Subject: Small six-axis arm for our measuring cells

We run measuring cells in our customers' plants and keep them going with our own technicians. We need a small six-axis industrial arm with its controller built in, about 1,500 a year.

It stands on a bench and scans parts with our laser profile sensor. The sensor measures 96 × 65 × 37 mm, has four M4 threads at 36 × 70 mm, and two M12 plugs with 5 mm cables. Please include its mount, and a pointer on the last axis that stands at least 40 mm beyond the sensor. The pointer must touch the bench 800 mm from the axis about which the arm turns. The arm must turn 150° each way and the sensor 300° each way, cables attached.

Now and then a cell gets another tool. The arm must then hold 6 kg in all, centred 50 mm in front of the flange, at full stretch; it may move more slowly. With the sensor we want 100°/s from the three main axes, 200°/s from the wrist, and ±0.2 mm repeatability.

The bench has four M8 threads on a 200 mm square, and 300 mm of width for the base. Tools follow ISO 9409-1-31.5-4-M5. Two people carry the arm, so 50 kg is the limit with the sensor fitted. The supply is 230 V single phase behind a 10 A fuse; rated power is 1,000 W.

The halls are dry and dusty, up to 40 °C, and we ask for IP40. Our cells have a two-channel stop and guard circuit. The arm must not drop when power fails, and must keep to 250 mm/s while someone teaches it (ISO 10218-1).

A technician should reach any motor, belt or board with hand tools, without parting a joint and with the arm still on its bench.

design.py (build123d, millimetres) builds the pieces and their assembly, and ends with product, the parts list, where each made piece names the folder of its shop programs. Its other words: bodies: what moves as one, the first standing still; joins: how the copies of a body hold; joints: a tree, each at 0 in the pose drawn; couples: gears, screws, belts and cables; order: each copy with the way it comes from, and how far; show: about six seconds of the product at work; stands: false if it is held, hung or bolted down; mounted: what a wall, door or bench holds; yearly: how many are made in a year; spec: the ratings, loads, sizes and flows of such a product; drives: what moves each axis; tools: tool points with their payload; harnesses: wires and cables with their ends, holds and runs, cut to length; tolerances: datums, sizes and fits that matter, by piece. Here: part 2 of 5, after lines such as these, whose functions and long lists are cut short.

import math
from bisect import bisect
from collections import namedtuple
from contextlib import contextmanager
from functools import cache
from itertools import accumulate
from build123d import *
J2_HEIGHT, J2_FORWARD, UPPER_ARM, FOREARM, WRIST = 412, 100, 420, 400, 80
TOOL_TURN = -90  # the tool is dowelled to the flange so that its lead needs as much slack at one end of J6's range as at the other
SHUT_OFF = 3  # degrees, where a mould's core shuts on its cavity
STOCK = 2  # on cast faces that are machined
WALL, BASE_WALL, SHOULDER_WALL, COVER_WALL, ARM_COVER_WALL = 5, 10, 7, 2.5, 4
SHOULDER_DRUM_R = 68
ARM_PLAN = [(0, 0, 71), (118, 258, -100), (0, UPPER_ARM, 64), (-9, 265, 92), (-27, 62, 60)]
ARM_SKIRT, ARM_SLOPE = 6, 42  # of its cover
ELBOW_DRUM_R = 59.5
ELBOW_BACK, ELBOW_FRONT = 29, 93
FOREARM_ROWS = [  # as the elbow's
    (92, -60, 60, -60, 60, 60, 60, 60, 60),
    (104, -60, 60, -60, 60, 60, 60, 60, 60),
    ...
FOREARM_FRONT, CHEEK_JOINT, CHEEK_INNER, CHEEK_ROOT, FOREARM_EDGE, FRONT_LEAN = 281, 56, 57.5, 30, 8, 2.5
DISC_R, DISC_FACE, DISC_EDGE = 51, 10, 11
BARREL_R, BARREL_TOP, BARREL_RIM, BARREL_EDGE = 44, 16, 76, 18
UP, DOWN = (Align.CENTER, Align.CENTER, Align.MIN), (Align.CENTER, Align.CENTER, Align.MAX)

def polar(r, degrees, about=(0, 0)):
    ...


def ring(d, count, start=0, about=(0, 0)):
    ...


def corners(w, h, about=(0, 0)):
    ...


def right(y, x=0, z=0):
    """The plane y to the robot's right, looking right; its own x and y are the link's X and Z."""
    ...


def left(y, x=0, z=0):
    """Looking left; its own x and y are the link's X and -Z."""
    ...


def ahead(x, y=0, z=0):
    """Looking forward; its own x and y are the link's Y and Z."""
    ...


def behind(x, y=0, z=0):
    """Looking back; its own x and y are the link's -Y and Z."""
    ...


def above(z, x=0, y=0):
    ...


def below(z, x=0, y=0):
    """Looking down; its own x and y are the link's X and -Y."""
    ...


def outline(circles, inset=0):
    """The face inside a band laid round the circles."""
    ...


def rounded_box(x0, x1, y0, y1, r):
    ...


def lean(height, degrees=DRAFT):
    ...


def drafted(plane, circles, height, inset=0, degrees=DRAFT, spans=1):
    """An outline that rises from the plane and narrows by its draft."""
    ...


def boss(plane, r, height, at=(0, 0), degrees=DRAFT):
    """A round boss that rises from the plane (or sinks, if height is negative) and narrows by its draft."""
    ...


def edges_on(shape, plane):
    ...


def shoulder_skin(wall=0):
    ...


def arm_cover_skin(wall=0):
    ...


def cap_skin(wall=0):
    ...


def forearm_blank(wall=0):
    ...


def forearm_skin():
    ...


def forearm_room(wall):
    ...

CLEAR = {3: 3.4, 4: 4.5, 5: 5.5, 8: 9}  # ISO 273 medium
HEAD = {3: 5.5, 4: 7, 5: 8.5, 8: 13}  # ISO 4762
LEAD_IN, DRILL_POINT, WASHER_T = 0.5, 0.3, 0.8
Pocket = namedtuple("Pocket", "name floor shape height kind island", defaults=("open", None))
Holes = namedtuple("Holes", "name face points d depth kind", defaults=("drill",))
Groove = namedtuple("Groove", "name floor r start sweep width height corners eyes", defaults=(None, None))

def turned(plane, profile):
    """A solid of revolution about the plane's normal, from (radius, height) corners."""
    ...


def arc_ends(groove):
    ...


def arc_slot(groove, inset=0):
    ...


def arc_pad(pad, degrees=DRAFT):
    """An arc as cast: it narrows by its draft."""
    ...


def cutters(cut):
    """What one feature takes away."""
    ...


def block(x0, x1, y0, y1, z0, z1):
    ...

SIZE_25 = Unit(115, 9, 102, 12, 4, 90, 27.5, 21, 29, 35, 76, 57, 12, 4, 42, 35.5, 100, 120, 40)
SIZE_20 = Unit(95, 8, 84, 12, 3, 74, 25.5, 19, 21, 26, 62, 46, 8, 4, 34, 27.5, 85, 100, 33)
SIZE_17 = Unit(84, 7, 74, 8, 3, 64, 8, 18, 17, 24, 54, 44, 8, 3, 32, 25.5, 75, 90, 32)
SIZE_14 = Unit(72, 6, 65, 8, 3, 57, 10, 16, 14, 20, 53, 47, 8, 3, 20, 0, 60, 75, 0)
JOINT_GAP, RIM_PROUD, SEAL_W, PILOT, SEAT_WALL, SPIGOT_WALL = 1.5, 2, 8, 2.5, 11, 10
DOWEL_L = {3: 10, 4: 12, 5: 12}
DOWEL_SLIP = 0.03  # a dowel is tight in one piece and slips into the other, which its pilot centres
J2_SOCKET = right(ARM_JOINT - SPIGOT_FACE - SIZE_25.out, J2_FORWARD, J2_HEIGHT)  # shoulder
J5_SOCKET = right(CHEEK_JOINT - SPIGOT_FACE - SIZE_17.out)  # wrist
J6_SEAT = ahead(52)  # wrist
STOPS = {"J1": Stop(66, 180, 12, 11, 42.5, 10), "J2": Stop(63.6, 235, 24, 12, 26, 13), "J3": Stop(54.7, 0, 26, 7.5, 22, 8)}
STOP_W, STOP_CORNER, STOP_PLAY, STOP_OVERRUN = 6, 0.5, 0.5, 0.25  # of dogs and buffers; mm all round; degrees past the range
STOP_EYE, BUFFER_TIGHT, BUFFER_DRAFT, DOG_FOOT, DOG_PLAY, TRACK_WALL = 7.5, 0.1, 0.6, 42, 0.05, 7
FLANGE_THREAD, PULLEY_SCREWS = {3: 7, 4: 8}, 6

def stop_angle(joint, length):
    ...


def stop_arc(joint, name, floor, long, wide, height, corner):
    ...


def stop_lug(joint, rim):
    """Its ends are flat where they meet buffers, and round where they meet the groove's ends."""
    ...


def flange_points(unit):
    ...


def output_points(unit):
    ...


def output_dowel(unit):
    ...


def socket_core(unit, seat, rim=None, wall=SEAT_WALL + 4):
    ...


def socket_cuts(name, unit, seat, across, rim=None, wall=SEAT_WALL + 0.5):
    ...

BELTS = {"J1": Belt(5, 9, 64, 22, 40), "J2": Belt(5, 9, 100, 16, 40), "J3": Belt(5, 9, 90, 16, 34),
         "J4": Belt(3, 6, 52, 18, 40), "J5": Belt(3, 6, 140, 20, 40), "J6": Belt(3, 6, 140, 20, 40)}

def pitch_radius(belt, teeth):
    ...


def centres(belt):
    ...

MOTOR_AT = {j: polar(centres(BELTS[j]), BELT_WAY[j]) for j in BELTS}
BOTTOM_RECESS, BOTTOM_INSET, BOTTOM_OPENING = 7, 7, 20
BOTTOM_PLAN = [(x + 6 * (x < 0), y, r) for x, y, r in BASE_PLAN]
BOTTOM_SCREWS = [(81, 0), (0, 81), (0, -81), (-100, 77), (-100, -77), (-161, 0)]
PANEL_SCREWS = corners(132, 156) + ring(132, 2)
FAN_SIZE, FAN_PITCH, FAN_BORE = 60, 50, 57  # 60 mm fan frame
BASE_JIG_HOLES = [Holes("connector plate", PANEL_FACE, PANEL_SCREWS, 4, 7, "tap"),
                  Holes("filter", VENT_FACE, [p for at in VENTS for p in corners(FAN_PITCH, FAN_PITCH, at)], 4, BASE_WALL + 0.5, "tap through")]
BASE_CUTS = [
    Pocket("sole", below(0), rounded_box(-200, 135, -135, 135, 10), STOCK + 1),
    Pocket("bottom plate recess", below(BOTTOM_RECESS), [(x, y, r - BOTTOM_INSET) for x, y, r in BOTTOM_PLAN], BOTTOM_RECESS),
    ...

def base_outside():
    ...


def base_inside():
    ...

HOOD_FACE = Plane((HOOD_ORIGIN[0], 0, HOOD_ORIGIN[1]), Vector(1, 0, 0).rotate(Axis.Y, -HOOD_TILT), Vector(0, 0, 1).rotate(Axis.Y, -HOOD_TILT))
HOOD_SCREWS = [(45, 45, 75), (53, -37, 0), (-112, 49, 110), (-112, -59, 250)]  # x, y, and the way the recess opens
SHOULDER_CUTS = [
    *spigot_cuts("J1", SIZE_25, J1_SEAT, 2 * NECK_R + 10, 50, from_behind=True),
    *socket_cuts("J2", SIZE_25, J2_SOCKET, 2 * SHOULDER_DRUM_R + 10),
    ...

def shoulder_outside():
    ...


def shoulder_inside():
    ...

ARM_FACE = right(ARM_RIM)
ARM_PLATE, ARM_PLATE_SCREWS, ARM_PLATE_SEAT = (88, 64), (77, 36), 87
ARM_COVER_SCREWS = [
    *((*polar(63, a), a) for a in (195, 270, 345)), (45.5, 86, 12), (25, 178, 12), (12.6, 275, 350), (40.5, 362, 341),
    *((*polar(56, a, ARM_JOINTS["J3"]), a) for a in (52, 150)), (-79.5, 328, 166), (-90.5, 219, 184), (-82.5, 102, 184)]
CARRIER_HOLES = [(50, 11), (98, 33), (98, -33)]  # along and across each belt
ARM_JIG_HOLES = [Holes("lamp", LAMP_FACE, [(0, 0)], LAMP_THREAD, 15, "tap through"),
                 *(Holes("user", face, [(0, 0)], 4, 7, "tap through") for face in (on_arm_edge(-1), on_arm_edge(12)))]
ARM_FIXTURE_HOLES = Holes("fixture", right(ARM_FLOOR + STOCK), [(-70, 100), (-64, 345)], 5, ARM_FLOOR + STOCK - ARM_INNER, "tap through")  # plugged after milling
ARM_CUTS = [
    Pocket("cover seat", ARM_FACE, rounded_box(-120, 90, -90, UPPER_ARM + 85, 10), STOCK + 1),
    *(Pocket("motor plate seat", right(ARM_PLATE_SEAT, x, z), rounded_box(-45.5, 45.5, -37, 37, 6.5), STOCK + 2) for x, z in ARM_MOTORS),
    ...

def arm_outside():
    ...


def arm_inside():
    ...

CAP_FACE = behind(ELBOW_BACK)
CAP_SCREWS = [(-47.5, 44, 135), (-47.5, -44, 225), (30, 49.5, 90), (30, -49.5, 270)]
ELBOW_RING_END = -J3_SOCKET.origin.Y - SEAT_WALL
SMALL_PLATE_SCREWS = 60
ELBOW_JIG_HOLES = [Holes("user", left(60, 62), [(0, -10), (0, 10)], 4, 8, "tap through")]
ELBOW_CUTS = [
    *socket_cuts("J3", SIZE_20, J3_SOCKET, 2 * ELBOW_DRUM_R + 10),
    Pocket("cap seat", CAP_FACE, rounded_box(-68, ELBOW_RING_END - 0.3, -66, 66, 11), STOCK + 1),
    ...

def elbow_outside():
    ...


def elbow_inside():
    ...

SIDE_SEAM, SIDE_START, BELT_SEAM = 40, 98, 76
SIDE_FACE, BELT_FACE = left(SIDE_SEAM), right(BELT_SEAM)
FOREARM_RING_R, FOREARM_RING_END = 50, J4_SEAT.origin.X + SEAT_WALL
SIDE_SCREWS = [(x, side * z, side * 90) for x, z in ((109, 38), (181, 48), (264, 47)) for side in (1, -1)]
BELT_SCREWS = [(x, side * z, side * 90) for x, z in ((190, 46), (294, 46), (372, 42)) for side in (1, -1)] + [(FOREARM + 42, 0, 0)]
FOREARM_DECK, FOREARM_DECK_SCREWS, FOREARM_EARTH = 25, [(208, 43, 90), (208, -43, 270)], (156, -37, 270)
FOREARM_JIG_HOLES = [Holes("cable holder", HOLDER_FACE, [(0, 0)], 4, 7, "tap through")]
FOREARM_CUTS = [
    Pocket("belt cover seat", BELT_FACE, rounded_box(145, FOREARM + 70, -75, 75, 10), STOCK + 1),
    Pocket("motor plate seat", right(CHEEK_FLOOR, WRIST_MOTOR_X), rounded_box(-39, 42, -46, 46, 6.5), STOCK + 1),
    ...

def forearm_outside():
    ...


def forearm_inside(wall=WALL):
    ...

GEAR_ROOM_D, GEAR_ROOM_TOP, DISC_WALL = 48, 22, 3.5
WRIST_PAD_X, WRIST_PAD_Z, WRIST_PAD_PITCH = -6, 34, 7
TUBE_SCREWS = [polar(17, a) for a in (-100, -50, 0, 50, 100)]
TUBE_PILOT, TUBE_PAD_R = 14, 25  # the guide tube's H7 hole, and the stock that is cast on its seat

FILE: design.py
WRIST_CUTS = [
    *socket_cuts("J5", SIZE_17, J5_SOCKET, 2 * DISC_R + 8, wall=-J5_SOCKET.origin.Y - DISC_FACE - DISC_WALL),
    *socket_cuts("J6", SIZE_14, J6_SEAT, 2 * BARREL_R + 8, BARREL_RIM - J6_SEAT.origin.X, SIZE_14.depth + 1),
    Pocket("pinion room", ahead(GEAR_ROOM_TOP), GEAR_ROOM_D, J6_SEAT.origin.X - GEAR_ROOM_TOP),
    Holes("guide tube", ahead(GEAR_ROOM_TOP), [(0, 0)], TUBE_PILOT, GEAR_ROOM_TOP - BARREL_TOP + STOCK + 1, "ream"),
    Pocket("guide tube seat", behind(BARREL_TOP), rounded_box(-BARREL_R, DISC_FACE - 1.8, -BARREL_R, BARREL_R, 10.5), STOCK + 2.5),
    Pocket("guide tube mouth", behind(BARREL_TOP + 1), TUBE_PILOT, 1, "bore"),
    *(Pocket("user pad", left(-DISC_FACE - 0.5, WRIST_PAD_X, side * WRIST_PAD_Z), [(4, 0, 4), (-4, 0, 4)], 2) for side in (1, -1)),
    Holes("user", left(-DISC_FACE - 0.5, WRIST_PAD_X), corners(WRIST_PAD_PITCH, 2 * WRIST_PAD_Z + 2), 3, 5, "tap"),
]
GREASE_PORT = below(-BARREL_R, 36)  # the bevel gears run in 17 g of grease
WRIST_JIG_HOLES = [Holes("guide tube", behind(BARREL_TOP), [(-y, z) for y, z in TUBE_SCREWS], 3, GEAR_ROOM_TOP - BARREL_TOP, "tap through"),
                   Holes("grease way", GREASE_PORT, [(0, 0)], 3, BARREL_R - GEAR_ROOM_D / 2 + 1),
                   Holes("grease plug", GREASE_PORT, [(0, 0)], 5, 6.5, "tap")]


@cache
def wrist_outside():
    with BuildPart() as disc:
        add(boss(right(DISC_FACE), DISC_R, CHEEK_JOINT - JOINT_GAP + STOCK - DISC_FACE, degrees=0))
        fillet(edges_on(disc, right(DISC_FACE)), DISC_EDGE)
    with BuildPart() as wrist:
        add(boss(ahead(BARREL_TOP), BARREL_R, BARREL_RIM + STOCK - BARREL_TOP, degrees=0))
        fillet(edges_on(wrist, ahead(BARREL_TOP)), BARREL_EDGE)
        add(disc.part)
        fillet(wrist.edges(Select.NEW), 2)
        add(boss(behind(BARREL_TOP + 1), TUBE_PAD_R, STOCK + 1, degrees=20))
    return wrist.part


@cache
def wrist_inside():
    with BuildPart() as room:
        add(socket_core(SIZE_17, J5_SOCKET, wall=-J5_SOCKET.origin.Y - DISC_FACE - DISC_WALL - STOCK))
        add(socket_core(SIZE_14, J6_SEAT, BARREL_RIM - J6_SEAT.origin.X, SIZE_14.depth - 1))
        add(boss(ahead(GEAR_ROOM_TOP + STOCK), GEAR_ROOM_D / 2 - STOCK, J6_SEAT.origin.X - GEAR_ROOM_TOP, degrees=0))
    return room.part


def machined(outside, inside, cuts):
    with BuildPart() as casting:
        add(outside)
        add(inside, mode=Mode.SUBTRACT)
        for cut in cuts:
            add(cutters(cut), mode=Mode.SUBTRACT)
    return casting.part


def make_base():
    return machined(base_outside(), base_inside(), BASE_CUTS + BASE_JIG_HOLES)


def make_shoulder():
    return machined(shoulder_outside(), shoulder_inside(), SHOULDER_CUTS)


def make_upper_arm():
    return machined(arm_outside(), arm_inside(), [ARM_FIXTURE_HOLES, *ARM_CUTS, *ARM_JIG_HOLES])


def make_elbow():
    return machined(elbow_outside(), elbow_inside(), ELBOW_CUTS + ELBOW_JIG_HOLES)


def make_forearm():
    return machined(forearm_outside(), forearm_inside(), FOREARM_CUTS + FOREARM_JIG_HOLES)


def make_wrist_housing():
    return machined(wrist_outside(), wrist_inside(), WRIST_CUTS + WRIST_JIG_HOLES)


# ---------------------------------------------------------------- covers: each stands on its seam, at z = 0
# skin and room reach below the seam; notches clear the casting and are open toward it; boss is the wall round each screw; long scoops are lofted in several spans.
# seat is the floor under each screw's head, play the room round it, and flare how much the scoop widens toward the outside.
COVER_SEAT = 3
BOSS_BLEND = 1.2  # where the deep covers' bosses meet their walls
Cover = namedtuple("Cover", "skin room screws m notches boss spans seat play flare blend", defaults=((), 2, 1, COVER_SEAT, 0.6, 1.5, 0))
# The cast cover's screws bear by washers on spot faces, and its scoops stay 2.5 mm clear of the washers, for the casting's scatter.
ARM_COVER_SEAT, ARM_SPOT_FACE, ARM_SPOT_STOCK, ARM_SCOOP, ARM_WASHER_T = 4, 12, 1.6, 15, 1
ARM_COVER_CUTS = [Pocket("spot face", above(ARM_COVER_SEAT), [(*polar(out, way, (x, y)), ARM_SPOT_FACE / 2) for out in (ARM_SCOOP, 0)], STOCK + 1) for x, y, way in ARM_COVER_SCREWS]

# The second cable holder stands on the cover's rear slope, and is turned so that the loop stands clear of the elbow
ARM_HOLDER_WAY, ARM_HOLDER_UP, ARM_HOLDER_TURN = 184, 18, 57
ARM_HOLDER_OUT = ARM_PLAN[3][2] - lean(ARM_SKIRT + STOCK) - lean(ARM_HOLDER_UP - ARM_SKIRT, ARM_SLOPE)
ARM_HOLDER_FACE = Plane(Pos(*ARM_PLAN[3][:2]) * Rot(0, 0, ARM_HOLDER_WAY) * Pos(ARM_HOLDER_OUT, 10, ARM_HOLDER_UP) * Rot(0, 90 - ARM_SLOPE, 0) * Rot(0, 0, ARM_HOLDER_TURN))
ARM_COVER_JIG_HOLES = [Holes("cable holder", ARM_HOLDER_FACE, [(0, 0)], 4, ARM_COVER_WALL + 1, "tap through")]


def recesses(cover, wall=0):
    """The scoops in which the screws sit or, with a wall, the bosses round them."""
    floor, top, r = -STOCK - 1 if wall else cover.seat, cover.skin.bounding_box().max.Z + 1, HEAD[cover.m] / 2 + cover.play
    plans = [[(x, y, r), (*polar(16, way, (x, y)), r + cover.flare)] for x, y, way in cover.screws]
    return [drafted(above(top), plan, floor - top, -wall - lean(top - cover.seat, 1), 1, cover.spans) for plan in plans]


def screw_pins(cover):
    return [boss(above(-1), CLEAR[cover.m] / 2, cover.seat + 2, s[:2], 0) for s in cover.screws]


def cover_inside(cover):
    with BuildPart() as room:
        add(cover.room)
        if cover.blend:
            split(bisect_by=above(-1), keep=Keep.TOP)
        add(recesses(cover, cover.boss), mode=Mode.SUBTRACT)
        if cover.blend:
            fillet([e for e in room.edges(Select.NEW) if (e @ 0.5).Z > 0], cover.blend)
    return room.part


def moulded(cover):
    inside = cover_inside(cover)
    with BuildPart() as shell:
        add(cover.skin)
        split(bisect_by=Plane.XY, keep=Keep.TOP)
        add(inside, mode=Mode.SUBTRACT)
        add(recesses(cover), mode=Mode.SUBTRACT)
        add([*cover.notches, *screw_pins(cover)], mode=Mode.SUBTRACT)
    return shell.part


def seen_on(face, *shapes):
    return [face.to_local_coords(s) for s in shapes]


def shoulder_cover():
    drum = boss(J2_SOCKET.offset(-SEAT_WALL - 0.8), SHOULDER_DRUM_R + 0.5, 50, degrees=0)
    skin, room, notch = seen_on(HOOD_FACE, shoulder_skin(), shoulder_skin(COVER_WALL - 0.3), drum)
    return Cover(skin, room, HOOD_SCREWS, 4, [notch], blend=BOSS_BLEND)


def arm_cover():
    return Cover(*seen_on(ARM_FACE, arm_cover_skin(), arm_cover_skin(ARM_COVER_WALL)), ARM_COVER_SCREWS, 5,
                 boss=ARM_COVER_WALL - 1, seat=ARM_COVER_SEAT + ARM_SPOT_STOCK, play=(ARM_SCOOP - HEAD[5]) / 2)


def cap_notch():
    """Room for the J3 ring; by its draft it widens toward the seam."""
    drum = boss(right(ELBOW_RING_END - 4), ELBOW_DRUM_R + 0.6, 40, degrees=0)
    return drum.split(Plane((-ELBOW_DRUM_R, 0.6 - ELBOW_RING_END, 0), z_dir=(lean(1), -1, 0)), Keep.TOP)


def elbow_cap():
    skin, room, notch = seen_on(CAP_FACE, cap_skin(), cap_skin(COVER_WALL), cap_notch())
    return Cover(skin, room, CAP_SCREWS, 4, [notch], spans=6, flare=11, blend=BOSS_BLEND)


def side_cover():
    back = Plane((SIDE_START + 0.5, SIDE_SEAM, 0), z_dir=(1, -lean(1, SHUT_OFF), 0))
    skin, room = (shape.split(back, Keep.TOP).split(SIDE_FACE.offset(-2), Keep.TOP) for shape in (forearm_skin(), forearm_room(COVER_WALL)))
    return Cover(*seen_on(SIDE_FACE, skin, room), SIDE_SCREWS, 3)


def belt_cover():
    return Cover(*seen_on(BELT_FACE, forearm_blank(), forearm_blank(COVER_WALL)), BELT_SCREWS, 3)


def make_shoulder_cover():
    return moulded(shoulder_cover())


def make_arm_cover():
    with BuildPart() as cover:
        add(moulded(arm_cover()))
        add([cutter for cut in ARM_COVER_CUTS + ARM_COVER_JIG_HOLES for cutter in cutters(cut)], mode=Mode.SUBTRACT)
    return cover.part


def make_elbow_cap():
    return moulded(elbow_cap())


def make_side_cover():
    return moulded(side_cover())


def make_belt_cover():
    return moulded(belt_cover())


def make_cap_gasket():
    """Lies on the back of the J3 ring, drawn as the cap's edge squeezes it; its slot lets it slide on past the reducer."""
    with BuildPart() as gasket:
        add(cap_notch())
        add(cap_skin(), mode=Mode.INTERSECT)
        add(block(-50, ELBOW_BACK, -ELBOW_RING_END, 0, -52.4, 52.4), mode=Mode.INTERSECT)
        extrude(right(ELBOW_RING_END + 1) * outline([(0, 0, SIZE_20.body / 2 + 1), (70, 0, SIZE_20.body / 2 + 1)]), 10, dir=(0, 1, 0), mode=Mode.SUBTRACT)
        add(block(ELBOW_BACK - 2.5, ELBOW_BACK + 1, -ELBOW_RING_END - 1, 0.3 - ELBOW_RING_END, -60, 60), mode=Mode.SUBTRACT)  # clears the edge of the milled seat
    return gasket.part


def make_side_gasket():
    """Lies round the J4 ring, behind the side cover's rear edge, drawn as squeezed."""
    r = FOREARM_ROWS[0][2] - COVER_WALL - 0.2
    with BuildPart() as strip:
        add(turned(ahead(SIDE_START), [(FOREARM_RING_R, 0), (r, 0), (r, 5), (FOREARM_RING_R, 5)]))
        split(bisect_by=left(SIDE_SEAM + STOCK + 0.1), keep=Keep.TOP)
    return strip.part


# ---------------------------------------------------------------- buffers and dog of the stops, each drawn about its joint's axis
def buffer_arc(joint):
    """Its upper half, with its gate on +X and its heel at the start."""
    stop = STOPS[joint]
    sweep = stop_angle(joint, stop.buffer - STOP_W / 2 - STOP_PLAY - STOP_CORNER)
    return Groove("buffer", Plane.XY, stop.r, -0.75 * sweep, sweep, STOP_W, stop.high / 2, (STOP_W / 2, STOP_CORNER))


def stop_buffer(joint):
    arc = buffer_arc(joint)
    with BuildPart() as buffer:
        add(arc_pad(arc, BUFFER_DRAFT))
        add(boss(Plane.XY, (STOP_EYE + BUFFER_TIGHT) / 2, arc.height, arc_ends(arc)[0], BUFFER_DRAFT))
        mirror(about=Plane.XY)
    return buffer.part


def make_j1_buffer():
    return stop_buffer("J1")


def make_arm_buffer():
    return stop_buffer("J2")


def make_elbow_buffer():
    return stop_buffer("J3")


DOG_ARCS = [stop_arc("J1", "dog's foot", Plane.XY, DOG_FOOT, STOP_W, STOPS["J1"].high, STOP_CORNER), stop_lug("J1", above(STOPS["J1"].high))]


def make_stop_dog():
    with BuildPart() as dog:
        for arc in DOG_ARCS:
            extrude(arc.floor * Face(arc_slot(arc)), arc.height, dir=(0, 0, 1))
    return dog.part


# ---------------------------------------------------------------- turned pieces
TOOTH = {3: (0.38, 0.8, 1.15, 0.87), 5: (0.57, 1.15, 2.05, 1.49)}  # HTD belts by pitch: land under the pitch line, back over it, tooth depth, tooth radius
HTD_GROOVE, HTD_FLANK = {3: (1.28, 0.9, 0.3), 5: (2.16, 1.56, 0.48)}, 7  # HTD pulleys by pitch: depth, root radius and tip radius; each flank's angle
PULLEY_FLANGE, PULLEY_PILOT, PULLEY_WELL, PULLEY_GAP = 1.2, 2, 3.2, 1.5
SLEEVE_FLANGE, SLEEVE_WALL = 3, 1.5
CROSS_D, CROSS_COLLAR, CROSS_TOP, CROSS_KEY = 8, (11, 25, 26.5), 15, (2, 8)  # from the wrist centre
BEARING_D, BEARING_W, BEARING_SPLIT, BEARING_SEAT = 19, 6, 11.5, 18.99  # 698, in an M7 seat
SPACER_L = 8  # between the outer bearing and the J6 pulley
# ISO 9409-1-31.5-4-M5: 40 h8 spigot, 20 H7 recess, 5 H7 dowel hole
ISO_SPIGOT, ISO_RECESS, ISO_PCD, ISO_DOWEL, ISO_DEPTH = 40, 20, 31.5, 5, 6
FLANGE_T, FLANGE_DISC = WRIST - J6_SEAT.origin.X - SIZE_14.out, 8
# The guide tube shuts the grease in: an O-ring seals its pilot in the housing, and its hard-anodised end runs in a lip seal in the tool flange.
TUBE_D, TUBE_BORE, TUBE_FLANGE, TUBE_FLANGE_T, TUBE_L = 12, 10, 42, 2, WRIST - ISO_DEPTH - BARREL_TOP - 0.5
TUBE_PILOT_L, TUBE_PLAY, TUBE_LEAD = 5.5, 0.03, (0.4, 1.2)  # its end tapers, to lead the lip on
O_RING, O_GROOVE, O_GROOVE_AT = (12, 1), (12.4, 1.3), 3  # bore and cord; diameter and width; from the flange
TUBE_SEAL, TUBE_SEAL_W = 18, 4
POINTER_D, POINTER_L, POINTER_TIP, POINTER_THREAD = 10, 202, 9, 8


def pulley_width(belt):
    return belt.width + 3


def pulley_start(unit):
    """From the flange seat to the pulley, where the input is on the output's side."""
    return unit.out + SPIGOT_WALL + unit.out_m + PULLEY_GAP


def tip_radius(belt, teeth):
    return pitch_radius(belt, teeth) - TOOTH[belt.pitch][0]


def groove_form(belt, teeth):
    """One side of the groove on +X: the centres of its root arc and of the arc that rounds its straight flank into the tooth's tip."""
    (depth, root, round_off), tip = HTD_GROOVE[belt.pitch], tip_radius(belt, teeth)
    centre = (tip - depth + root, 0)
    beside, flank = Vector(polar(root + round_off, HTD_FLANK + 90, centre)), Vector(polar(1, HTD_FLANK))
    rise = math.sqrt(beside.dot(flank) ** 2 + (tip - round_off) ** 2 - beside.length ** 2) - beside.dot(flank)
    return centre, tuple(beside + flank * rise)[:2]


def pulley_teeth(belt, teeth):
    """The toothed outline."""
    (_, root, round_off), (centre, corner), tip, pitch = HTD_GROOVE[belt.pitch], groove_form(belt, teeth), tip_radius(belt, teeth), 360 / teeth
    crest = math.degrees(math.atan2(corner[1], corner[0]))
    upper = [polar(root, HTD_FLANK + 90, centre), *(polar(round_off, a, corner) for a in (HTD_FLANK - 90, -45, crest))]
    lower = [(x, -y) for x, y in upper[::-1]]
    tooth = [Edge.make_three_point_arc(*lower[:3]), Edge.make_line(*lower[2:]), Edge.make_three_point_arc(lower[3], polar(root, 180, centre), upper[0]),
             Edge.make_line(*upper[:2]), Edge.make_three_point_arc(*upper[1:]), Edge.make_three_point_arc(upper[3], polar(tip, pitch / 2), polar(tip, pitch - crest))]
    return Face(Wire([edge.rotate(Axis.Z, pitch * k) for k in range(teeth) for edge in tooth]))


def pulley_sizes(unit, belt):
    tip = tip_radius(belt, belt.large)
    return pulley_width(belt), tip, tip + 1.2, unit.bore / 2, unit.end / 2, unit.end_pcd / 2 + 3.25


def pulley_cuts(unit, belt):
    return [Holes("screws", above(pulley_width(belt) - PULLEY_WELL), ring(unit.end_pcd, PULLEY_SCREWS), CLEAR[3], pulley_width(belt) - PULLEY_WELL - PULLEY_PILOT + 0.3)]


def reducer_pulley(unit, belt):
    w, tip, flange, bore, pilot, well = pulley_sizes(unit, belt)
    with BuildPart() as pulley:
        Cylinder(flange, PULLEY_FLANGE, align=UP)
        extrude(above(PULLEY_FLANGE) * pulley_teeth(belt, belt.large), w - PULLEY_FLANGE, dir=(0, 0, 1))
        with BuildSketch(Plane.XZ):
            Polygon((0, 0), (pilot + 0.3, 0), (pilot, 0.3), (pilot, PULLEY_PILOT), (bore, PULLEY_PILOT), (bore, w - PULLEY_WELL), (well, w - PULLEY_WELL), (well, w), (0, w), align=None)
        revolve(axis=Axis.Z, mode=Mode.SUBTRACT)
        add(cutters(*pulley_cuts(unit, belt)), mode=Mode.SUBTRACT)
    return pulley.part


def make_large_pulley():
    return reducer_pulley(SIZE_25, BELTS["J2"])


def make_elbow_pulley():
    return reducer_pulley(SIZE_20, BELTS["J3"])


def make_wrist_pulley():
    return reducer_pulley(SIZE_17, BELTS["J4"])


BELT_FLANGE_R, BELT_FLANGE_T = 33.5, 1.5  # under the J1 pulley, whose shaft is upright
BELT_FLANGE_CUTS = [Holes("screws", above(BELT_FLANGE_T), ring(SIZE_25.end_pcd, PULLEY_SCREWS), CLEAR[3], BELT_FLANGE_T + PULLEY_WELL + 0.3)]


def belt_flange_sizes():
    *_, bore, _, well = pulley_sizes(SIZE_25, BELTS["J1"])
    return bore, well - 0.1


def make_belt_flange():
    bore, hub = belt_flange_sizes()
    with BuildPart() as flange:
        with BuildSketch(Plane.XZ):
            Polygon((bore, -PULLEY_WELL), (hub, -PULLEY_WELL), (hub, 0.1), (BELT_FLANGE_R - 2, 0.1), (BELT_FLANGE_R, LEAD_IN), (BELT_FLANGE_R, BELT_FLANGE_T), (bore, BELT_FLANGE_T), align=None)
        revolve(axis=Axis.Z)
        add(cutters(*BELT_FLANGE_CUTS), mode=Mode.SUBTRACT)
    return flange.part


def sleeve_sizes(unit, belt):
    r = unit.bore / 2 - 1
    return r, r - SLEEVE_WALL, unit.sleeve_pcd / 2 + 4, unit.depth + pulley_start(unit) + pulley_width(belt) + 2


def sleeve_cuts(unit):
    return [Holes("screws", above(SLEEVE_FLANGE), ring(unit.sleeve_pcd, 3), CLEAR[3], SLEEVE_FLANGE + 0.3)]


def sleeve(unit, belt):
    """Keeps the trunk off the spinning input shaft."""
    r, bore, flange, length = sleeve_sizes(unit, belt)
    with BuildPart() as tube:
        with BuildSketch(Plane.XZ):
            Polygon((bore + 0.6, -length), (r, -length), (r, 0), (flange, 0), (flange, SLEEVE_FLANGE), (bore + 2, SLEEVE_FLANGE),
                    (bore, SLEEVE_FLANGE - 2), (bore, 0.6 - length), align=None)
        revolve(axis=Axis.Z)
        add(cutters(*sleeve_cuts(unit)), mode=Mode.SUBTRACT)
    return tube.part


def make_large_sleeve():
    return sleeve(SIZE_25, BELTS["J2"])


def make_elbow_sleeve():
    return sleeve(SIZE_20, BELTS["J3"])


def make_forearm_sleeve():
    return sleeve(SIZE_17, BELTS["J4"])


CROSS_END = 92
CROSS_KEY_AT, CROSS_KEY_DEPTH, CROSS_FLAT = (CROSS_TOP + CROSS_COLLAR[1]) / 2, 1.2, (0.5, 7)


def make_cross_shaft():
    collar, top, foot = CROSS_COLLAR
    with BuildPart() as shaft:
        with BuildSketch(above(CROSS_TOP)):
            Circle(CROSS_D / 2)
        extrude(amount=CROSS_END - CROSS_TOP)
        chamfer(shaft.edges().filter_by(GeomType.CIRCLE), LEAD_IN)
        with BuildSketch(above(top)):
            Circle(collar / 2)
        extrude(amount=foot - top)
        with BuildSketch(ahead(CROSS_D / 2 - CROSS_KEY_DEPTH, 0, CROSS_KEY_AT)):  # DIN 6885 keyway for the bevel wheel
            SlotOverall(CROSS_KEY[1], CROSS_KEY[0], rotation=90)
        extrude(amount=2, mode=Mode.SUBTRACT)
        with BuildSketch(ahead(CROSS_D / 2 - CROSS_FLAT[0], 0, CROSS_END)):  # flat for the pulley's set screw
            Rectangle(CROSS_D, 2 * CROSS_FLAT[1])
        extrude(amount=2, mode=Mode.SUBTRACT)
    return shaft.part


FLANGE_CUTS = [Holes("output screws", above(FLANGE_DISC), output_points(SIZE_14), CLEAR[3], FLANGE_DISC + 0.5),
               *(Pocket("counterbore", above(FLANGE_DISC - 3.2, *p), 6.2, 4) for p in output_points(SIZE_14)),
               Holes("output dowel", above(FLANGE_DISC), output_dowel(SIZE_14), SIZE_14.out_m + DOWEL_SLIP, FLANGE_DISC + 1, "ream"),
               Holes("tool", above(FLANGE_T), ring(ISO_PCD, 4, 45), 5, FLANGE_T, "tap through"),
               Holes("tool dowel", above(FLANGE_T), [(ISO_PCD / 2, 0)], ISO_DOWEL, ISO_DEPTH + 1.5, "ream")]

def make_tool_flange():
    r, pilot, spigot, recess, seal, c = SIZE_14.seal_in / 2, SIZE_14.out_d / 2, ISO_SPIGOT / 2, ISO_RECESS / 2, TUBE_SEAL / 2, LEAD_IN
    with BuildPart() as flange:
        with BuildSketch(Plane.XZ):
            Polygon((SIZE_14.bore / 2, TUBE_SEAL_W), (seal, TUBE_SEAL_W), (seal, c), (seal + c, 0),
                    (pilot, 0), (pilot, c - PILOT), (pilot + c, -PILOT), (r - c, -PILOT), (r, c - PILOT), (r, FLANGE_DISC - c), (r - c, FLANGE_DISC),
                    (spigot, FLANGE_DISC), (spigot, FLANGE_T - c), (spigot - c, FLANGE_T), (recess + c, FLANGE_T), (recess, FLANGE_T - c),
                    (recess, FLANGE_T - ISO_DEPTH), (SIZE_14.bore / 2, FLANGE_T - ISO_DEPTH), align=None)
        revolve(axis=Axis.Z)
        for cut in FLANGE_CUTS:
            add(cutters(cut), mode=Mode.SUBTRACT)
    return flange.part


TUBE_FLAT = DISC_FACE - 2.5
TUBE_CUTS = [Holes("screws", above(TUBE_FLANGE_T), [(-y, z) for y, z in TUBE_SCREWS], CLEAR[3], TUBE_FLANGE_T + 0.3),
             Pocket("flat beside the disc", above(-0.5), rounded_box(TUBE_FLAT, 32, -30, 30, 6), TUBE_FLANGE_T + 1)]


def tube_outside():
    r, pilot, c = TUBE_D / 2, (TUBE_PILOT - TUBE_PLAY) / 2, 0.3
    return [(r - TUBE_LEAD[0], -TUBE_L), (r, TUBE_LEAD[1] - TUBE_L), (r, -TUBE_PILOT_L), (pilot - c, -TUBE_PILOT_L), (pilot, c - TUBE_PILOT_L), (pilot, 0), (TUBE_FLANGE / 2, 0)]


def make_guide_tube():
    with BuildPart() as tube:
        with BuildSketch(Plane.XZ):
            Polygon((TUBE_BORE / 2, -TUBE_L), *tube_outside(), (TUBE_FLANGE / 2, TUBE_FLANGE_T), (TUBE_BORE / 2 + 1, TUBE_FLANGE_T), (TUBE_BORE / 2, TUBE_FLANGE_T - 1), align=None)
            with Locations((O_GROOVE[0] / 2, -O_GROOVE_AT)):
                Rectangle(2, O_GROOVE[1], align=(Align.MIN, Align.CENTER), mode=Mode.SUBTRACT)
        revolve(axis=Axis.Z)
        for cut in TUBE_CUTS:
            add(cutters(cut), mode=Mode.SUBTRACT)
    return tube.part


POINTER_SHANK, POINTER_SHANK_L, POINTER_TAPER = 16, 130, 6
POINTER_CUTS = [Holes("screw", below(0), [(0, 0)], POINTER_THREAD, 14, "tap"),
                Holes("tommy bar", ahead(POINTER_SHANK / 2, 0, 115), [(0, 0)], 5, POINTER_SHANK + 0.5)]


def make_pointer():
    r, shank = POINTER_D / 2, POINTER_SHANK / 2
    with BuildPart() as pointer:
        with BuildSketch(Plane.XZ):
            Polygon((0, 0), (shank, 0), (shank, POINTER_SHANK_L), (r, POINTER_SHANK_L + POINTER_TAPER), (r, POINTER_L - POINTER_TIP), (0.5, POINTER_L), (0, POINTER_L), align=None)
        revolve(axis=Axis.Z)
        for cut in POINTER_CUTS:
            add(cutters(cut), mode=Mode.SUBTRACT)
    return pointer.part


# ---------------------------------------------------------------- sensor tool, about the flange's face
TOOL_W, ANGLE_LEGS, ANGLE_T, ANGLE_FRONT, ANGLE_RECESS = 88, (100, 50), 10, 27, 2
PLATE_L, PLATE_T = 152, 8
POINTER_SINK = 2.5  # keeps the head of the pointer's screw within the flange's recess
PLATE_FACE = above(ANGLE_FRONT + PLATE_T)
PLATE_SCREWS = corners(68, 44, (52, 0))
SENSOR, SENSOR_X = (65, 96, 37), 91  # along the tool, across, deep; its top
SENSOR_SCREWS = corners(36, 70, (SENSOR_X + SENSOR[0] / 2 + 2, 0))
ANGLE_CUTS = [Pocket("pilot", behind(0), ISO_SPIGOT, ANGLE_RECESS, "bore"),
              Pocket("counterbore", behind(POINTER_SINK), 15, POINTER_SINK),
              Holes("flange screws", behind(0), ring(ISO_PCD, 4, 45), CLEAR[5], ANGLE_T - ANGLE_RECESS + 0.5),
              Holes("dowel", behind(0), [polar(-ISO_PCD / 2, TOOL_TURN)], ISO_DOWEL + DOWEL_SLIP, ANGLE_T, "ream"),
              Holes("pointer", behind(0), [(0, 0)], CLEAR[POINTER_THREAD], ANGLE_T - ANGLE_RECESS + 0.5),
              Holes("sensor plate", above(ANGLE_FRONT), PLATE_SCREWS, 4, ANGLE_T, "tap through")]
PLATE_CUTS = [Holes("screws", PLATE_FACE, PLATE_SCREWS + SENSOR_SCREWS, CLEAR[4], PLATE_T + 0.3),
              *(Pocket("counterbore", above(PLATE_FACE.origin.Z - 4.4, *p), 8, 4.4) for p in PLATE_SCREWS),
              Holes("spare", PLATE_FACE, [(22, -36), (61, -36)], 5, PLATE_T + 0.3)]


def make_tool_bracket():
    with BuildPart() as bracket:
        with BuildSketch(Plane.XZ):
            with Locations((-ANGLE_RECESS, ANGLE_FRONT)):
                Rectangle(ANGLE_LEGS[0], ANGLE_T, align=(Align.MIN, Align.MAX))
                Rectangle(ANGLE_T, ANGLE_LEGS[1], align=(Align.MIN, Align.MAX))
        extrude(amount=TOOL_W / 2, both=True)
        for cut in ANGLE_CUTS:
            add(cutters(cut), mode=Mode.SUBTRACT)
    return bracket.part


def make_sensor_plate():
    with BuildPart() as plate:
        with BuildSketch(above(ANGLE_FRONT, PLATE_L / 2)):
            Rectangle(PLATE_L, TOOL_W + 2)
        extrude(amount=PLATE_T)
        for cut in PLATE_CUTS:
            add(cutters(cut), mode=Mode.SUBTRACT)
    return plate.part


# ---------------------------------------------------------------- sheet pieces and boards
Motor = namedtuple("Motor", "frame length pilot pilot_h pcd m count flange shaft")
MOTOR_300, MOTOR_200, MOTOR_50 = Motor(60, 120, 50, 3, 70, 4, 4, 6, 11), Motor(60, 105, 50, 3, 70, 4, 4, 6, 11), Motor(40, 82, 30, 2.5, 46, 3, 4, 5, 8)
MOTOR_SHAFT_L, MOTOR_CAP_L, SHAFT_FLAT = 25, 20, 0.5
KEYED_SHAFT, MOTOR_KEY, MOTOR_KEY_AT, MOTOR_KEYWAYS = 11, (4, 16), 15, (2.5, 1.8)  # DIN 6885: width and length; depths in shaft and hub
SHEET, BEND_R, SLIDE = 2, 2, 4
BOARD_T, BOARD_LIFT, BOARD_STACK = 1.6, 6, 15
AMP, AMP_HOLES = (76, 48), [(-33, 20), (-33, -20), (20, 20), (20, -20)]
AMP_SOCKETS = {"J1": 0, "J2": 11.5, "J3": -10.5}  # trunk in, trunk out and motor: across the board's ends
HEAT_PAD, HEAT_PAD_AT = (20, 16), (6, -13)  # under the bridge
TRUNK_PINS = ("+48V", "GND", "+24V", "CANH", "+48V", "GND", "BRAKE_24V", "CANL")
MOTOR_PINS = ("DATA+", "+5V", "BRAKE", "U", "V", "W", "PE", "DATA-", "GND", "BRAKE_24V", "U", "V", "W", "PE")
STOP_PINS = ("FEED", "STOP_1", "AUTO_1", "GUARD_1", "GND", "STOP_2", "AUTO_2", "GUARD_2", "FEED", "RESTART")
PENDANT_PINS = ("STOP_1", "TEACH", "AUTO_1", "ENABLE_1", "STOP_2", "ENABLE_2", "AUTO_2", "RESTART", "PENDANT_24V", "GND", "PENDANT_A", "PENDANT_B")
SUPPLY_PINS = ("+48V_IN", "GND", "+24V", "+48V_IN", "GND", "GND")
CONTROLLER, TRUNK_OUT, PEG_IN = (114, 120), -34, 4.7
CONTROLLER_HOLES = [(-52.5, 33), (9, 45), (52.5, 46), (-52.5, -55), (52.5, -55)]
MOUNT_W, MOUNT_T, MOUNT_H, CLIP_EYE, CLIP_SCREW, CLIP_POST = 9.5, 2, 4.5, 7, 11, 18  # a tie mount; the cable lies 7 above its foot and 11 beside its screw
BACK_PCD, J1_POST = 77, 25  # threads in the back of the size 25 units
SHOULDER_PLATE_SCREWS = [polar(BACK_PCD / 2, a) for a in (225, 270)]  # both lie above the cover's seam, where a straight driver reaches them

# A blank: thickness, outline, plain holes (x, y, d), tapped holes (x, y, M), cut-outs as outlines, and clinch nuts (x, y, M, 1 on top or -1 below).
Blank = namedtuple("Blank", "t plan holes taps windows nuts", defaults=((), (), (), ()))
CLINCH = {3: (4.2, 1.5, 6.3), 4: (5.4, 2, 7.9)}  # shank, height and diameter
# A bracket: its web stands on the XZ plane (the blank's y is Z), and tabs (from x, to x) are bent toward +Y on z = 0.
Bracket = namedtuple("Bracket", "half height web tabs reach feet")


def slot(at, degrees, length=SLIDE, width=CLEAR[4]):
    return [(*polar(side * length / 2, degrees, at), width / 2) for side in (1, -1)]


def sized(points, d):
    return [(p[0], p[1], d) for p in points]


def clinched(points, m, side):
    return [(p[0], p[1], m, side) for p in points]


def moved(points, place):
    return [tuple((place * Pos(*p)).position)[:2] for p in points]


def motor_points(motor, about=(0, 0)):
    return ring(motor.pcd, motor.count, 45, about)


def small_motor_plate(slide):
    ear, corner = SMALL_PLATE_SCREWS / 2, MOTOR_50.frame / 2 - 4
    plan = [(ear + 0.5, 0, 7), (corner, corner, 4.5), (-corner, corner, 4.5), (-ear - 0.5, 0, 7), (-corner, -corner, 4.5), (corner, -corner, 4.5)]
    return Blank(3, plan, [(0, 0, MOTOR_50.pilot + 0.4)], sized(motor_points(MOTOR_50), 3), [slot((side * ear, 0), slide, 3) for side in (1, -1)])


J1_AMP, J1_HANGER = Pos(40, 0) * Rot(0, 0, 90), Rot(0, 0, 45) * Pos(0, J1_POST + CLIP_EYE)  # under the J1 motor plate
HANGER_FEET, HANGER_CLIP = [(-8, 12), (8, 12)], (CLIP_SCREW, 62)
ARM_AMP, FOREARM_AMP, FOREARM_CLIP = Pos(122, 0), Pos(204, 0) * Rot(0, 0, 180), (158, CLIP_SCREW)
ELBOW_AMP, ELBOW_CLIPS = Pos(0, 88) * Rot(0, 0, 90), [(6, 36), (13, 98)]
BRACKET_EARTH = (-6, 90)
ELBOW_FOOT = (-14.5, 16)  # shorter on the side where the J4 motor plate slides
SHOULDER_CLIPS = [(CLIP_SCREW - J2_FORWARD, 72, 0), (-40, 33, 62)]  # screw, and the way from the cable to it
SUPPLY, SUPPLY_X = (170, 85, 42), -30
SUPPLY_SCREWS = corners(130, 60, (SUPPLY_X, 0))
RESISTOR, RESISTOR_X, RESISTOR_FOOT, RESISTOR_TAG = (14, 49, 15), -135, 2, 36  # 50 W aluminium-housed type: holes 21.4 x 39.7, on a diagonal
RESISTOR_SCREWS = corners(21.4, 39.7, (RESISTOR_X, 0))[::2]
FAN_AT, FAN_T, FAN_HUB, INLET_AT, INLET_CUT, INLET_PITCH = (22, 38), 25, 31, (28, -44), (27.5, 47.5), 40
FILTER_T, FILTER_SEAT = 6, 1.6
EARTH_STUDS, BUTTON_AT, BUTTON_D = [(4 - 12 * k, -63) for k in range(3)], (42, -5), 12
PENDANT_AT, PENDANT_THREAD = (16, -6), 16
CONTROLLER_Y, CONTROLLER_TABS = 55, [(-64, 11), (64, 11)]
CONTROLLER_AT = Pos(0, CONTROLLER[1] / 2 + 0.5) * Rot(180, 0, 0)
SOCKETS = {"network": (-47, 17.4, 14.6), "USB": (-29, 13.4, 12), "stop": (0, 40.8, 11.6), "I/O": (37.5, 33, 11.6)}  # along the board's edge, wide, high


def panel_windows():
    board = SHEET + BOARD_LIFT + BOARD_T - CONTROLLER_Y
    sockets = [rounded_box(board - 0.6, board + high, at - wide / 2, at + wide / 2, 0.5) for at, wide, high in list(SOCKETS.values())[:2]]
    (a, wide_a, high), (b, wide_b, _) = SOCKETS["stop"], SOCKETS["I/O"]
    sockets.append(rounded_box(board - 2.2, board + high, a - wide_a / 2, b + wide_b / 2, 0.5))
    inlet = rounded_box(INLET_AT[0] - INLET_CUT[0] / 2, INLET_AT[0] + INLET_CUT[0] / 2, INLET_AT[1] - INLET_CUT[1] / 2, INLET_AT[1] + INLET_CUT[1] / 2, 1)
    return sockets + [inlet]


BLANKS = {
    "J1 motor plate": Blank(4, [(57, 30, 8), (0, 41, 9), (-30, 38, 9), (-106, 25, 7), (-119, 0, 7), (-106, -25, 7), (-30, -38, 9), (0, -41, 9), (57, -30, 8)],
                            [(0, 0, 34), (*MOTOR_AT["J1"], MOTOR_300.pilot + 0.4), (-119, 0, 6), (-41, -25, 14)],  # an eye for the tensioning balance, and a sight hole on the belt
                            sized(motor_points(MOTOR_300, MOTOR_AT["J1"]) + moved(HANGER_FEET, J1_HANGER), 4) + sized(moved(AMP_HOLES, J1_AMP), 3),
                            [slot(p, 0) for p in ring(BACK_PCD, 4)]),
    "Arm motor plate": Blank(4, rounded_box(-ARM_PLATE[0] / 2, ARM_PLATE[0] / 2, -ARM_PLATE[1] / 2, ARM_PLATE[1] / 2, 7), [(0, 0, MOTOR_300.pilot + 0.4)],
                             sized(motor_points(MOTOR_300), 4), [slot(p, 90) for p in corners(*ARM_PLATE_SCREWS)]),
    "J4 motor plate": small_motor_plate(90),
    "Wrist motor plate": small_motor_plate(0),
    "Bottom plate": Blank(SHEET, [(x, y, r - BOTTOM_INSET - 0.5) for x, y, r in BOTTOM_PLAN], sized(BOTTOM_SCREWS + SUPPLY_SCREWS, CLEAR[4]),
                          nuts=clinched([(x, -y) for x, y in RESISTOR_SCREWS], 3, 1)),
    "Connector plate": Blank(SHEET, rounded_box(-71, 71, -85, 85, 6),
                             sized(PANEL_SCREWS + [(y - CONTROLLER_Y, x) for x, y in CONTROLLER_TABS] + corners(FAN_PITCH, FAN_PITCH, FAN_AT), CLEAR[4])
                             + sized(EARTH_STUDS, 4) + [(*BUTTON_AT, BUTTON_D + 0.2), (*PENDANT_AT, PENDANT_THREAD + 0.2), (*FAN_AT, FAN_BORE)],
                             windows=panel_windows(), nuts=clinched(ring(INLET_PITCH, 2, 0, INLET_AT), 3, -1)),
    "Shoulder cable plate": Blank(SHEET, [(*SHOULDER_CLIPS[1][:2], 12), (*SHOULDER_CLIPS[0][:2], 8), *sized(SHOULDER_PLATE_SCREWS, 7), (0, 0, -27)],
                                  sized(SHOULDER_PLATE_SCREWS, CLEAR[4]), nuts=clinched(SHOULDER_CLIPS, 4, -1)),
    "Arm carrier": Blank(SHEET, [(142, 20, 4.5), (*CARRIER_HOLES[1], 5), (*CARRIER_HOLES[0], 7), (86, -24, 5), (*CARRIER_HOLES[2], 5), (142, -20, 4.5)],
                         sized(CARRIER_HOLES, CLEAR[4]), nuts=clinched(moved(AMP_HOLES, ARM_AMP), 3, -1)),
    "Forearm carrier": Blank(SHEET, [(237, 20, 5), (*FOREARM_DECK_SCREWS[0][:2], 5.5), (*FOREARM_CLIP, 6), (182, -22, 5), (*FOREARM_DECK_SCREWS[1][:2], 5.5), (237, -20, 5)],
                             sized(FOREARM_DECK_SCREWS, CLEAR[4]), nuts=clinched(moved(AMP_HOLES, FOREARM_AMP), 3, -1) + clinched([FOREARM_CLIP], 4, 1)),
}
BRACKETS = {
    "Cable hanger": Bracket(17, 70, Blank(SHEET, None, nuts=clinched([HANGER_CLIP], 4, -1)), [(-15, 15)], 18, Blank(SHEET, None, sized(HANGER_FEET, CLEAR[4]))),
    "Elbow bracket": Bracket(24, 114, Blank(SHEET, None, [(3, 19, 22)], nuts=clinched(moved(AMP_HOLES, ELBOW_AMP), 3, 1) + clinched([*ELBOW_CLIPS, BRACKET_EARTH], 4, -1)), [ELBOW_FOOT], 20,
                             Blank(SHEET, None, sized([(-10, 14), (10, 14)], CLEAR[4]))),
    "Controller bracket": Bracket(70, CONTROLLER[1] + 2, Blank(SHEET, None, nuts=clinched(moved(CONTROLLER_HOLES, CONTROLLER_AT), 3, 1)), [(-69.5, -58.5), (58.5, 69.5)], 17,
                                  Blank(SHEET, None, nuts=clinched(CONTROLLER_TABS, 4, 1))),
}
WEB = right(-SHEET)  # a bracket's web lies on this plane as a blank lies on XY


def bores(blank):
    return [*blank.holes, *((x, y, CLINCH[m][0]) for x, y, m, _ in blank.nuts)]


def openings(blank):
    with BuildSketch() as cut:
        for x, y, d in (*bores(blank), *blank.taps):
            with Locations((x, y)):
                Circle(d / 2)
        for window in blank.windows:
            add(outline(window))
    return cut.sketch


def tapped(blank):
    return [Holes("thread", above(blank.t), [(x, y)], m, blank.t, "tap through") for x, y, m in blank.taps]


def flat_piece(name):
    blank = BLANKS[name]
    with BuildPart() as plate:
        extrude(outline(blank.plan), blank.t, dir=(0, 0, 1))
        extrude(openings(blank), blank.t, dir=(0, 0, 1), mode=Mode.SUBTRACT)
    return plate.part


def bent_piece(name):
    b, knee = BRACKETS[name], SHEET + BEND_R
    with BuildPart() as bracket:
        with BuildSketch(WEB):
            with Locations((0, knee)):
                web = Rectangle(2 * b.half, b.height - knee, align=(Align.CENTER, Align.MIN))
            fillet(web.vertices().group_by(Axis.Y)[-1], 4)
        extrude(amount=SHEET)
        for start, end in b.tabs:
            with BuildSketch(ahead(start)) as tab:
                Polygon((0, knee + 1), (0, 0), (b.reach, 0), (b.reach, SHEET), (SHEET, SHEET), (SHEET, knee + 1), align=None)
                fillet(tab.vertices().sort_by_distance((0, 0))[0], knee)
                fillet(tab.vertices().sort_by_distance((SHEET, SHEET))[0], BEND_R)
            extrude(amount=end - start)
        extrude(WEB * openings(b.web), SHEET, dir=WEB.z_dir, mode=Mode.SUBTRACT)
        extrude(openings(b.feet), SHEET, dir=(0, 0, 1), mode=Mode.SUBTRACT)
    return bracket.part


def make_j1_motor_plate():
    return flat_piece("J1 motor plate")


def make_arm_motor_plate():
    return flat_piece("Arm motor plate")


def make_j4_motor_plate():
    return flat_piece("J4 motor plate")


def make_wrist_motor_plate():
    return flat_piece("Wrist motor plate")


def make_bottom_plate():
    return flat_piece("Bottom plate")


def make_connector_plate():
    return flat_piece("Connector plate")


def make_shoulder_cable_plate():
    return flat_piece("Shoulder cable plate")


def make_arm_carrier():
    return flat_piece("Arm carrier")


def make_forearm_carrier():
    return flat_piece("Forearm carrier")


def make_cable_hanger():
    return bent_piece("Cable hanger")


def make_elbow_bracket():
    return bent_piece("Elbow bracket")


def make_controller_bracket():
    return bent_piece("Controller bracket")


def board(size, holes, pegs):
    with BuildPart() as bare:
        with BuildSketch():
            Rectangle(*size)
            with Locations(*holes):
                Circle(1.6, mode=Mode.SUBTRACT)
            with Locations(*pegs):  # for the sockets' locating pegs
                Circle(1.5, mode=Mode.SUBTRACT)
        extrude(amount=BOARD_T)
    return bare.part


def make_amplifier_board():
    pegs = [(end * (AMP[0] / 2 - PEG_IN), y + side * apart / 2) for end, y, apart in zip((-1, 1, 1), AMP_SOCKETS.values(), (4.7, 4.7, 13.7)) for side in (1, -1)]
    return board(AMP, AMP_HOLES, pegs)


def make_wrist_amplifier_board():
    return make_amplifier_board()


def make_controller_board():
    pegs = ring(4.7, 2, 0, (TRUNK_OUT, PEG_IN - CONTROLLER[1] / 2)) + ring(11.4, 2, 0, (SOCKETS["network"][0], CONTROLLER[1] / 2 - 11))
    return board(CONTROLLER, CONTROLLER_HOLES, pegs)


# ---------------------------------------------------------------- bought drive parts
UNIT_PLAY, J1_END, PINION_SEAT = 0.45, 6, 26
# J1 is the stock unit, ordered with extra tapped holes for posts and sleeve. The others are high-torque and flat versions that a gear maker
# builds to order; their cases are derived from the stock unit's, not taken from a data sheet
# name: unit, whether its input is on the output's side, as sold, grams of housing, output and input
REDUCERS = {
    "J1 reducer": (SIZE_25, False, "strain wave reducer, sealed hollow-shaft unit size 25, 100 to 1, 67 N m at 2000 rpm, 108 average, 157 peak, input at the back", (1530, 420, 120)),
    "J2 reducer": (SIZE_25, True, "strain wave reducer, sealed hollow-shaft unit size 25 high torque, 100 to 1, 87 N m at 2000 rpm, 140 average, 204 peak, input at the front", (1530, 420, 185)),
    "J3 reducer": (SIZE_20, True, "strain wave reducer, sealed hollow-shaft unit size 20 high torque, 100 to 1, 52 N m at 2000 rpm, 64 average, 107 peak, input at the front", (980, 276, 120)),
    "Wrist reducer": (SIZE_17, True, "strain wave reducer, flat hollow-shaft unit size 17, 50 to 1, 11 N m at 2000 rpm, 18 average, 23 peak, input at the front", (430, 215, 100)),
    "J6 reducer": (SIZE_14, False, "strain wave reducer, flat hollow-shaft unit size 14, 80 to 1, 5.4 N m at 2000 rpm, 7.7 average, 16 peak, input at the back", (298, 200, 50)),
}


def reducer_threads(name):
    """The holes of housing, output and input."""
    unit, front = REDUCERS[name][:2]
    back, face, lining = below(-unit.depth), above(unit.out), ring(unit.sleeve_pcd, 3)
    housing = [Holes("sleeve", back, lining, 3, 6, "tap")] * front + [Holes("posts", back, ring(BACK_PCD, 8), 4, 9, "tap")] * (unit is SIZE_25)
    output = [Holes("link", face, output_points(unit), unit.out_m, 2 * unit.out_m + 1, "tap"), Holes("dowel", face, output_dowel(unit), unit.out_m, DOWEL_L[unit.out_m] / 2, "ream")]
    output += [Holes("sleeve", face, lining, 3, 6, "tap")] * (name == "J1 reducer")
    end = above(pulley_start(unit) + PULLEY_PILOT) if front else back.offset(J1_END)
    return housing, output, [Holes("pulley", end, ring(unit.end_pcd, PULLEY_SCREWS), 3, 6 if front else 5.5, "tap through")] * bool(unit.end_pcd)


def shaft_span(name):
    unit, front = REDUCERS[name][:2]
    if front:
        return min(10 - unit.depth, -0.5), pulley_start(unit) + PULLEY_PILOT
    return (-unit.depth - J1_END, unit.out - 10) if unit.end_pcd else (PINION_SEAT - J6_SEAT.origin.X, unit.out - 3)


def reducer_housing(name):
    unit, (start, _) = REDUCERS[name][0], shaft_span(name)
    with BuildPart() as case:
        with Locations((0, 0, -unit.depth)):
            Cylinder(unit.body / 2 - 0.01, unit.depth + unit.out - PILOT - 0.5, align=UP)
        chamfer(case.edges().filter_by(GeomType.CIRCLE), 0.8)
        Cylinder(unit.od / 2, unit.flange, align=UP)
        with Locations(*flange_points(unit)):
            Cylinder(CLEAR[unit.m] / 2, unit.flange, align=UP, mode=Mode.SUBTRACT)
        for z, d in ((2, unit.out_d), (start - UNIT_PLAY, unit.shaft)):  # the output turns on crossed rollers, the input on two ball bearings
            with Locations((0, 0, z)):
                Cylinder(d / 2 + UNIT_PLAY, 80, align=UP, mode=Mode.SUBTRACT)
        Hole(unit.bore / 2)
        if unit is SIZE_17:
            with Locations((0, 0, -unit.depth)):
                Cylinder(BEARING_SEAT / 2, BEARING_W, align=UP, mode=Mode.SUBTRACT)
        for cut in reducer_threads(name)[0]:
            add(cutters(cut), mode=Mode.SUBTRACT)
    return case.part


def reducer_output(name):
    unit, (_, end) = REDUCERS[name][0], shaft_span(name)
    with BuildPart() as disc:
        with Locations((0, 0, 2.3)):
            Cylinder(unit.out_d / 2 - 0.01, unit.out - 2.3, align=UP)
        chamfer(disc.edges().filter_by(GeomType.CIRCLE), LEAD_IN)
        Cylinder(unit.shaft / 2 + UNIT_PLAY, end + UNIT_PLAY, align=UP, mode=Mode.SUBTRACT)
        Hole(unit.bore / 2)
        for cut in reducer_threads(name)[1]:
            add(cutters(cut), mode=Mode.SUBTRACT)
    return disc.part


def reducer_input(name):
    (unit, front), (start, end) = REDUCERS[name][:2], shaft_span(name)
    with BuildPart() as shaft:
        with Locations((0, 0, start)):
            Cylinder(unit.shaft / 2, end - start, align=UP)
        low, high = (unit.out + 0.4, end) if front else (start if unit.end_pcd else -unit.depth - 2, -unit.depth - 0.4)
        with Locations((0, 0, low)):  # the pulley's seat, or the pinion's shoulder
            Cylinder(unit.end / 2 - 0.01 if unit.end_pcd else unit.shaft / 2 + 2, high - low, align=UP)
        Hole(unit.bore / 2)
        if unit is SIZE_17:
            with Locations((0, 0, end)):
                Cylinder(BEARING_SEAT / 2, BEARING_W, align=DOWN, mode=Mode.SUBTRACT)
        if unit is SIZE_14:
            with BuildSketch(behind(SHAFT_FLAT - unit.shaft / 2, 0, start)):  # flat for the pinion's set screw
                Rectangle(unit.shaft, low - start - 1, align=(Align.CENTER, Align.MIN))
            extrude(amount=2, mode=Mode.SUBTRACT)
        for cut in reducer_threads(name)[2]:
            add(cutters(cut), mode=Mode.SUBTRACT)
    return shaft.part


def motor_lead(motor):
    return (motor.frame / 2 - 1, 0, MOTOR_CAP_L / 2 - motor.length)


def servo_case(motor):
    body = motor.length - MOTOR_CAP_L
    with BuildPart() as case:
        with BuildSketch():
            RectangleRounded(motor.frame, motor.frame, 3)
            with Locations(*motor_points(motor)):
                Circle(CLEAR[motor.m] / 2, mode=Mode.SUBTRACT)
        extrude(amount=-body)
        with BuildSketch(above(-motor.flange)):  # the corners are relieved for the screws
            with PolarLocations(motor.pcd / 2 + 4, 4, 45):
                SlotCenterToCenter(8, HEAD[motor.m] + 2)
            with PolarLocations(motor.pcd / 2 + 7, 4, 45):
                Rectangle(10, motor.frame)
        extrude(amount=-body, mode=Mode.SUBTRACT)
        with BuildSketch(above(-0.62 * body)):  # seam between stator and brake
            Rectangle(motor.frame, motor.frame)
            Rectangle(motor.frame - 1, motor.frame - 1, mode=Mode.SUBTRACT)
        extrude(amount=-1, mode=Mode.SUBTRACT)
        with Locations((0, 0, -body)):  # encoder cap
            Cylinder(0.41 * motor.frame, MOTOR_CAP_L, align=DOWN)
        fillet(case.edges().sort_by(Axis.Z)[0], 3)
        with BuildSketch(ahead(*motor_lead(motor))):  # grommet of the leads
            Circle(4.5)
        extrude(amount=-8)
        Cylinder(motor.pilot / 2, motor.pilot_h, align=UP)
        with Locations((0, 0, motor.pilot_h)):
            Cylinder(motor.shaft / 2 + 0.05, body, align=DOWN, mode=Mode.SUBTRACT)
    return case.part


def servo_shaft(motor):
    with BuildPart() as shaft:
        with Locations((0, 0, MOTOR_SHAFT_L)):
            Cylinder(motor.shaft / 2, MOTOR_SHAFT_L + motor.length - MOTOR_CAP_L - motor.pilot_h - 0.3, align=DOWN)
        chamfer(shaft.edges().sort_by(Axis.Z)[-1], 0.4)
        if motor.shaft == KEYED_SHAFT:
            add(make_motor_key(), mode=Mode.SUBTRACT)
        else:
            with BuildSketch(ahead(motor.shaft / 2 - SHAFT_FLAT, 0, MOTOR_SHAFT_L)):
                Rectangle(motor.shaft, 2 * (MOTOR_SHAFT_L - 5))
            extrude(amount=2, mode=Mode.SUBTRACT)
    return shaft.part


def make_motor_key():
    with BuildPart() as key:
        with BuildSketch(ahead(KEYED_SHAFT / 2 - MOTOR_KEYWAYS[0], 0, MOTOR_KEY_AT)):
            SlotOverall(MOTOR_KEY[1], MOTOR_KEY[0], rotation=90)
        extrude(amount=MOTOR_KEY[0])
    return key.part


# name: belt, teeth, bore, hub diameter, hub length, set screw. The 5M pulleys are keyed, and their set screws bear on the key.
STOCK_PULLEYS = {"Pulley 5M 22": (BELTS["J1"], 22, KEYED_SHAFT, 26, 7.5, 4), "Pulley 5M 16": (BELTS["J2"], 16, KEYED_SHAFT, 24, 7.5, 4), "Pulley 3M 18": (BELTS["J4"], 18, 8, 15, 7, 3),
                 "Pulley 3M 20": (BELTS["J5"], 20, 8, 15, 7, 3), "Pulley 3M 40": (BELTS["J6"], 40, 8, 18, 5, 3)}
ONE_FLANGE = ("Pulley 5M 22", "Pulley 3M 18", "Pulley 3M 40")  # these enter their belts end first


def pulley_half(belt):
    return belt.width / 2 + 0.65 + PULLEY_FLANGE


def stock_pulley(name):
    """Its teeth are centred on z = 0, its hub is above them."""
    belt, teeth, bore, hub, hub_l, m = STOCK_PULLEYS[name]
    half, tip = pulley_half(belt), tip_radius(belt, teeth)
    with BuildPart() as pulley:
        extrude(pulley_teeth(belt, teeth), half, both=True)
        with Locations((0, 0, half - PULLEY_FLANGE), *[(0, 0, -half)] * (name not in ONE_FLANGE)):
            Cylinder(tip + 1.9, PULLEY_FLANGE, align=UP)
        with Locations((0, 0, half)):
            Cylinder(hub / 2, hub_l, align=UP)
        Hole(bore / 2)
        if bore == KEYED_SHAFT:
            with Locations((bore / 2, 0, 0)):
                Box(2 * MOTOR_KEYWAYS[1], MOTOR_KEY[0], 40, mode=Mode.SUBTRACT)
        with Locations(ahead(0, 0, half + hub_l / 2)):
            Cylinder(m / 2 + 0.03, hub, align=UP, mode=Mode.SUBTRACT)
    return pulley.part


def set_screw_span(name):
    """Thread, height, and the radii at which the screw starts and ends."""
    if name == "Bevel pinion":
        return 4, -36, SIZE_14.shaft / 2 - SHAFT_FLAT, PINION_HUB / 2
    belt, _, bore, hub, hub_l, m = STOCK_PULLEYS[name]
    return m, pulley_half(belt) + hub_l / 2, bore / 2 + (MOTOR_KEY[0] - MOTOR_KEYWAYS[0] if bore == KEYED_SHAFT else -SHAFT_FLAT), hub / 2


def set_screw(name):
    m, z, start, end = set_screw_span(name)
    with BuildPart() as screw:
        with BuildSketch(ahead(start, 0, z)):
            Circle(m / 2)
        extrude(amount=end - start)
        with BuildSketch(ahead(end, 0, z)):
            RegularPolygon(m / 4, 6, major_radius=False)
        extrude(amount=-2, mode=Mode.SUBTRACT)
    return screw.part


def toothed_belt(belt):
    """Round the large pulley at the origin and the small one on +X."""
    land, back, depth, half = TOOTH[belt.pitch]
    large, small, c = pitch_radius(belt, belt.large), pitch_radius(belt, belt.small), centres(belt)
    line, inside = outline([(0, 0, large), (c, 0, small)]).outer_wire(), []
    for k in range(belt.teeth):
        at, way = line @ (k / belt.teeth), line % (k / belt.teeth)
        inward = way.rotate(Axis.Z, 90)
        inside += [at + way * (half * u) + inward * (land + depth * v) for u, v in ((-0.95, 0), (-0.45, 1), (0.45, 1), (0.95, 0))]
    with BuildPart() as band:
        with BuildSketch():
            add(outline([(0, 0, large + back), (c, 0, small + back)]))
            Polygon(*[(p.X, p.Y) for p in inside], align=None, mode=Mode.SUBTRACT)
        extrude(amount=belt.width / 2, both=True)
    return band.part


BEVEL_MODULE, WHEEL_TEETH, PINION_TEETH, BEVEL_FACE, BEVEL_BACKLASH, PINION_HUB, PINION_BACK = 2, 30, 20, 7, 0.16, 30, 40
SHIM_T = 0.5  # behind each bevel gear; chosen from 0.2 to 0.8 to suit the housing as it is measured
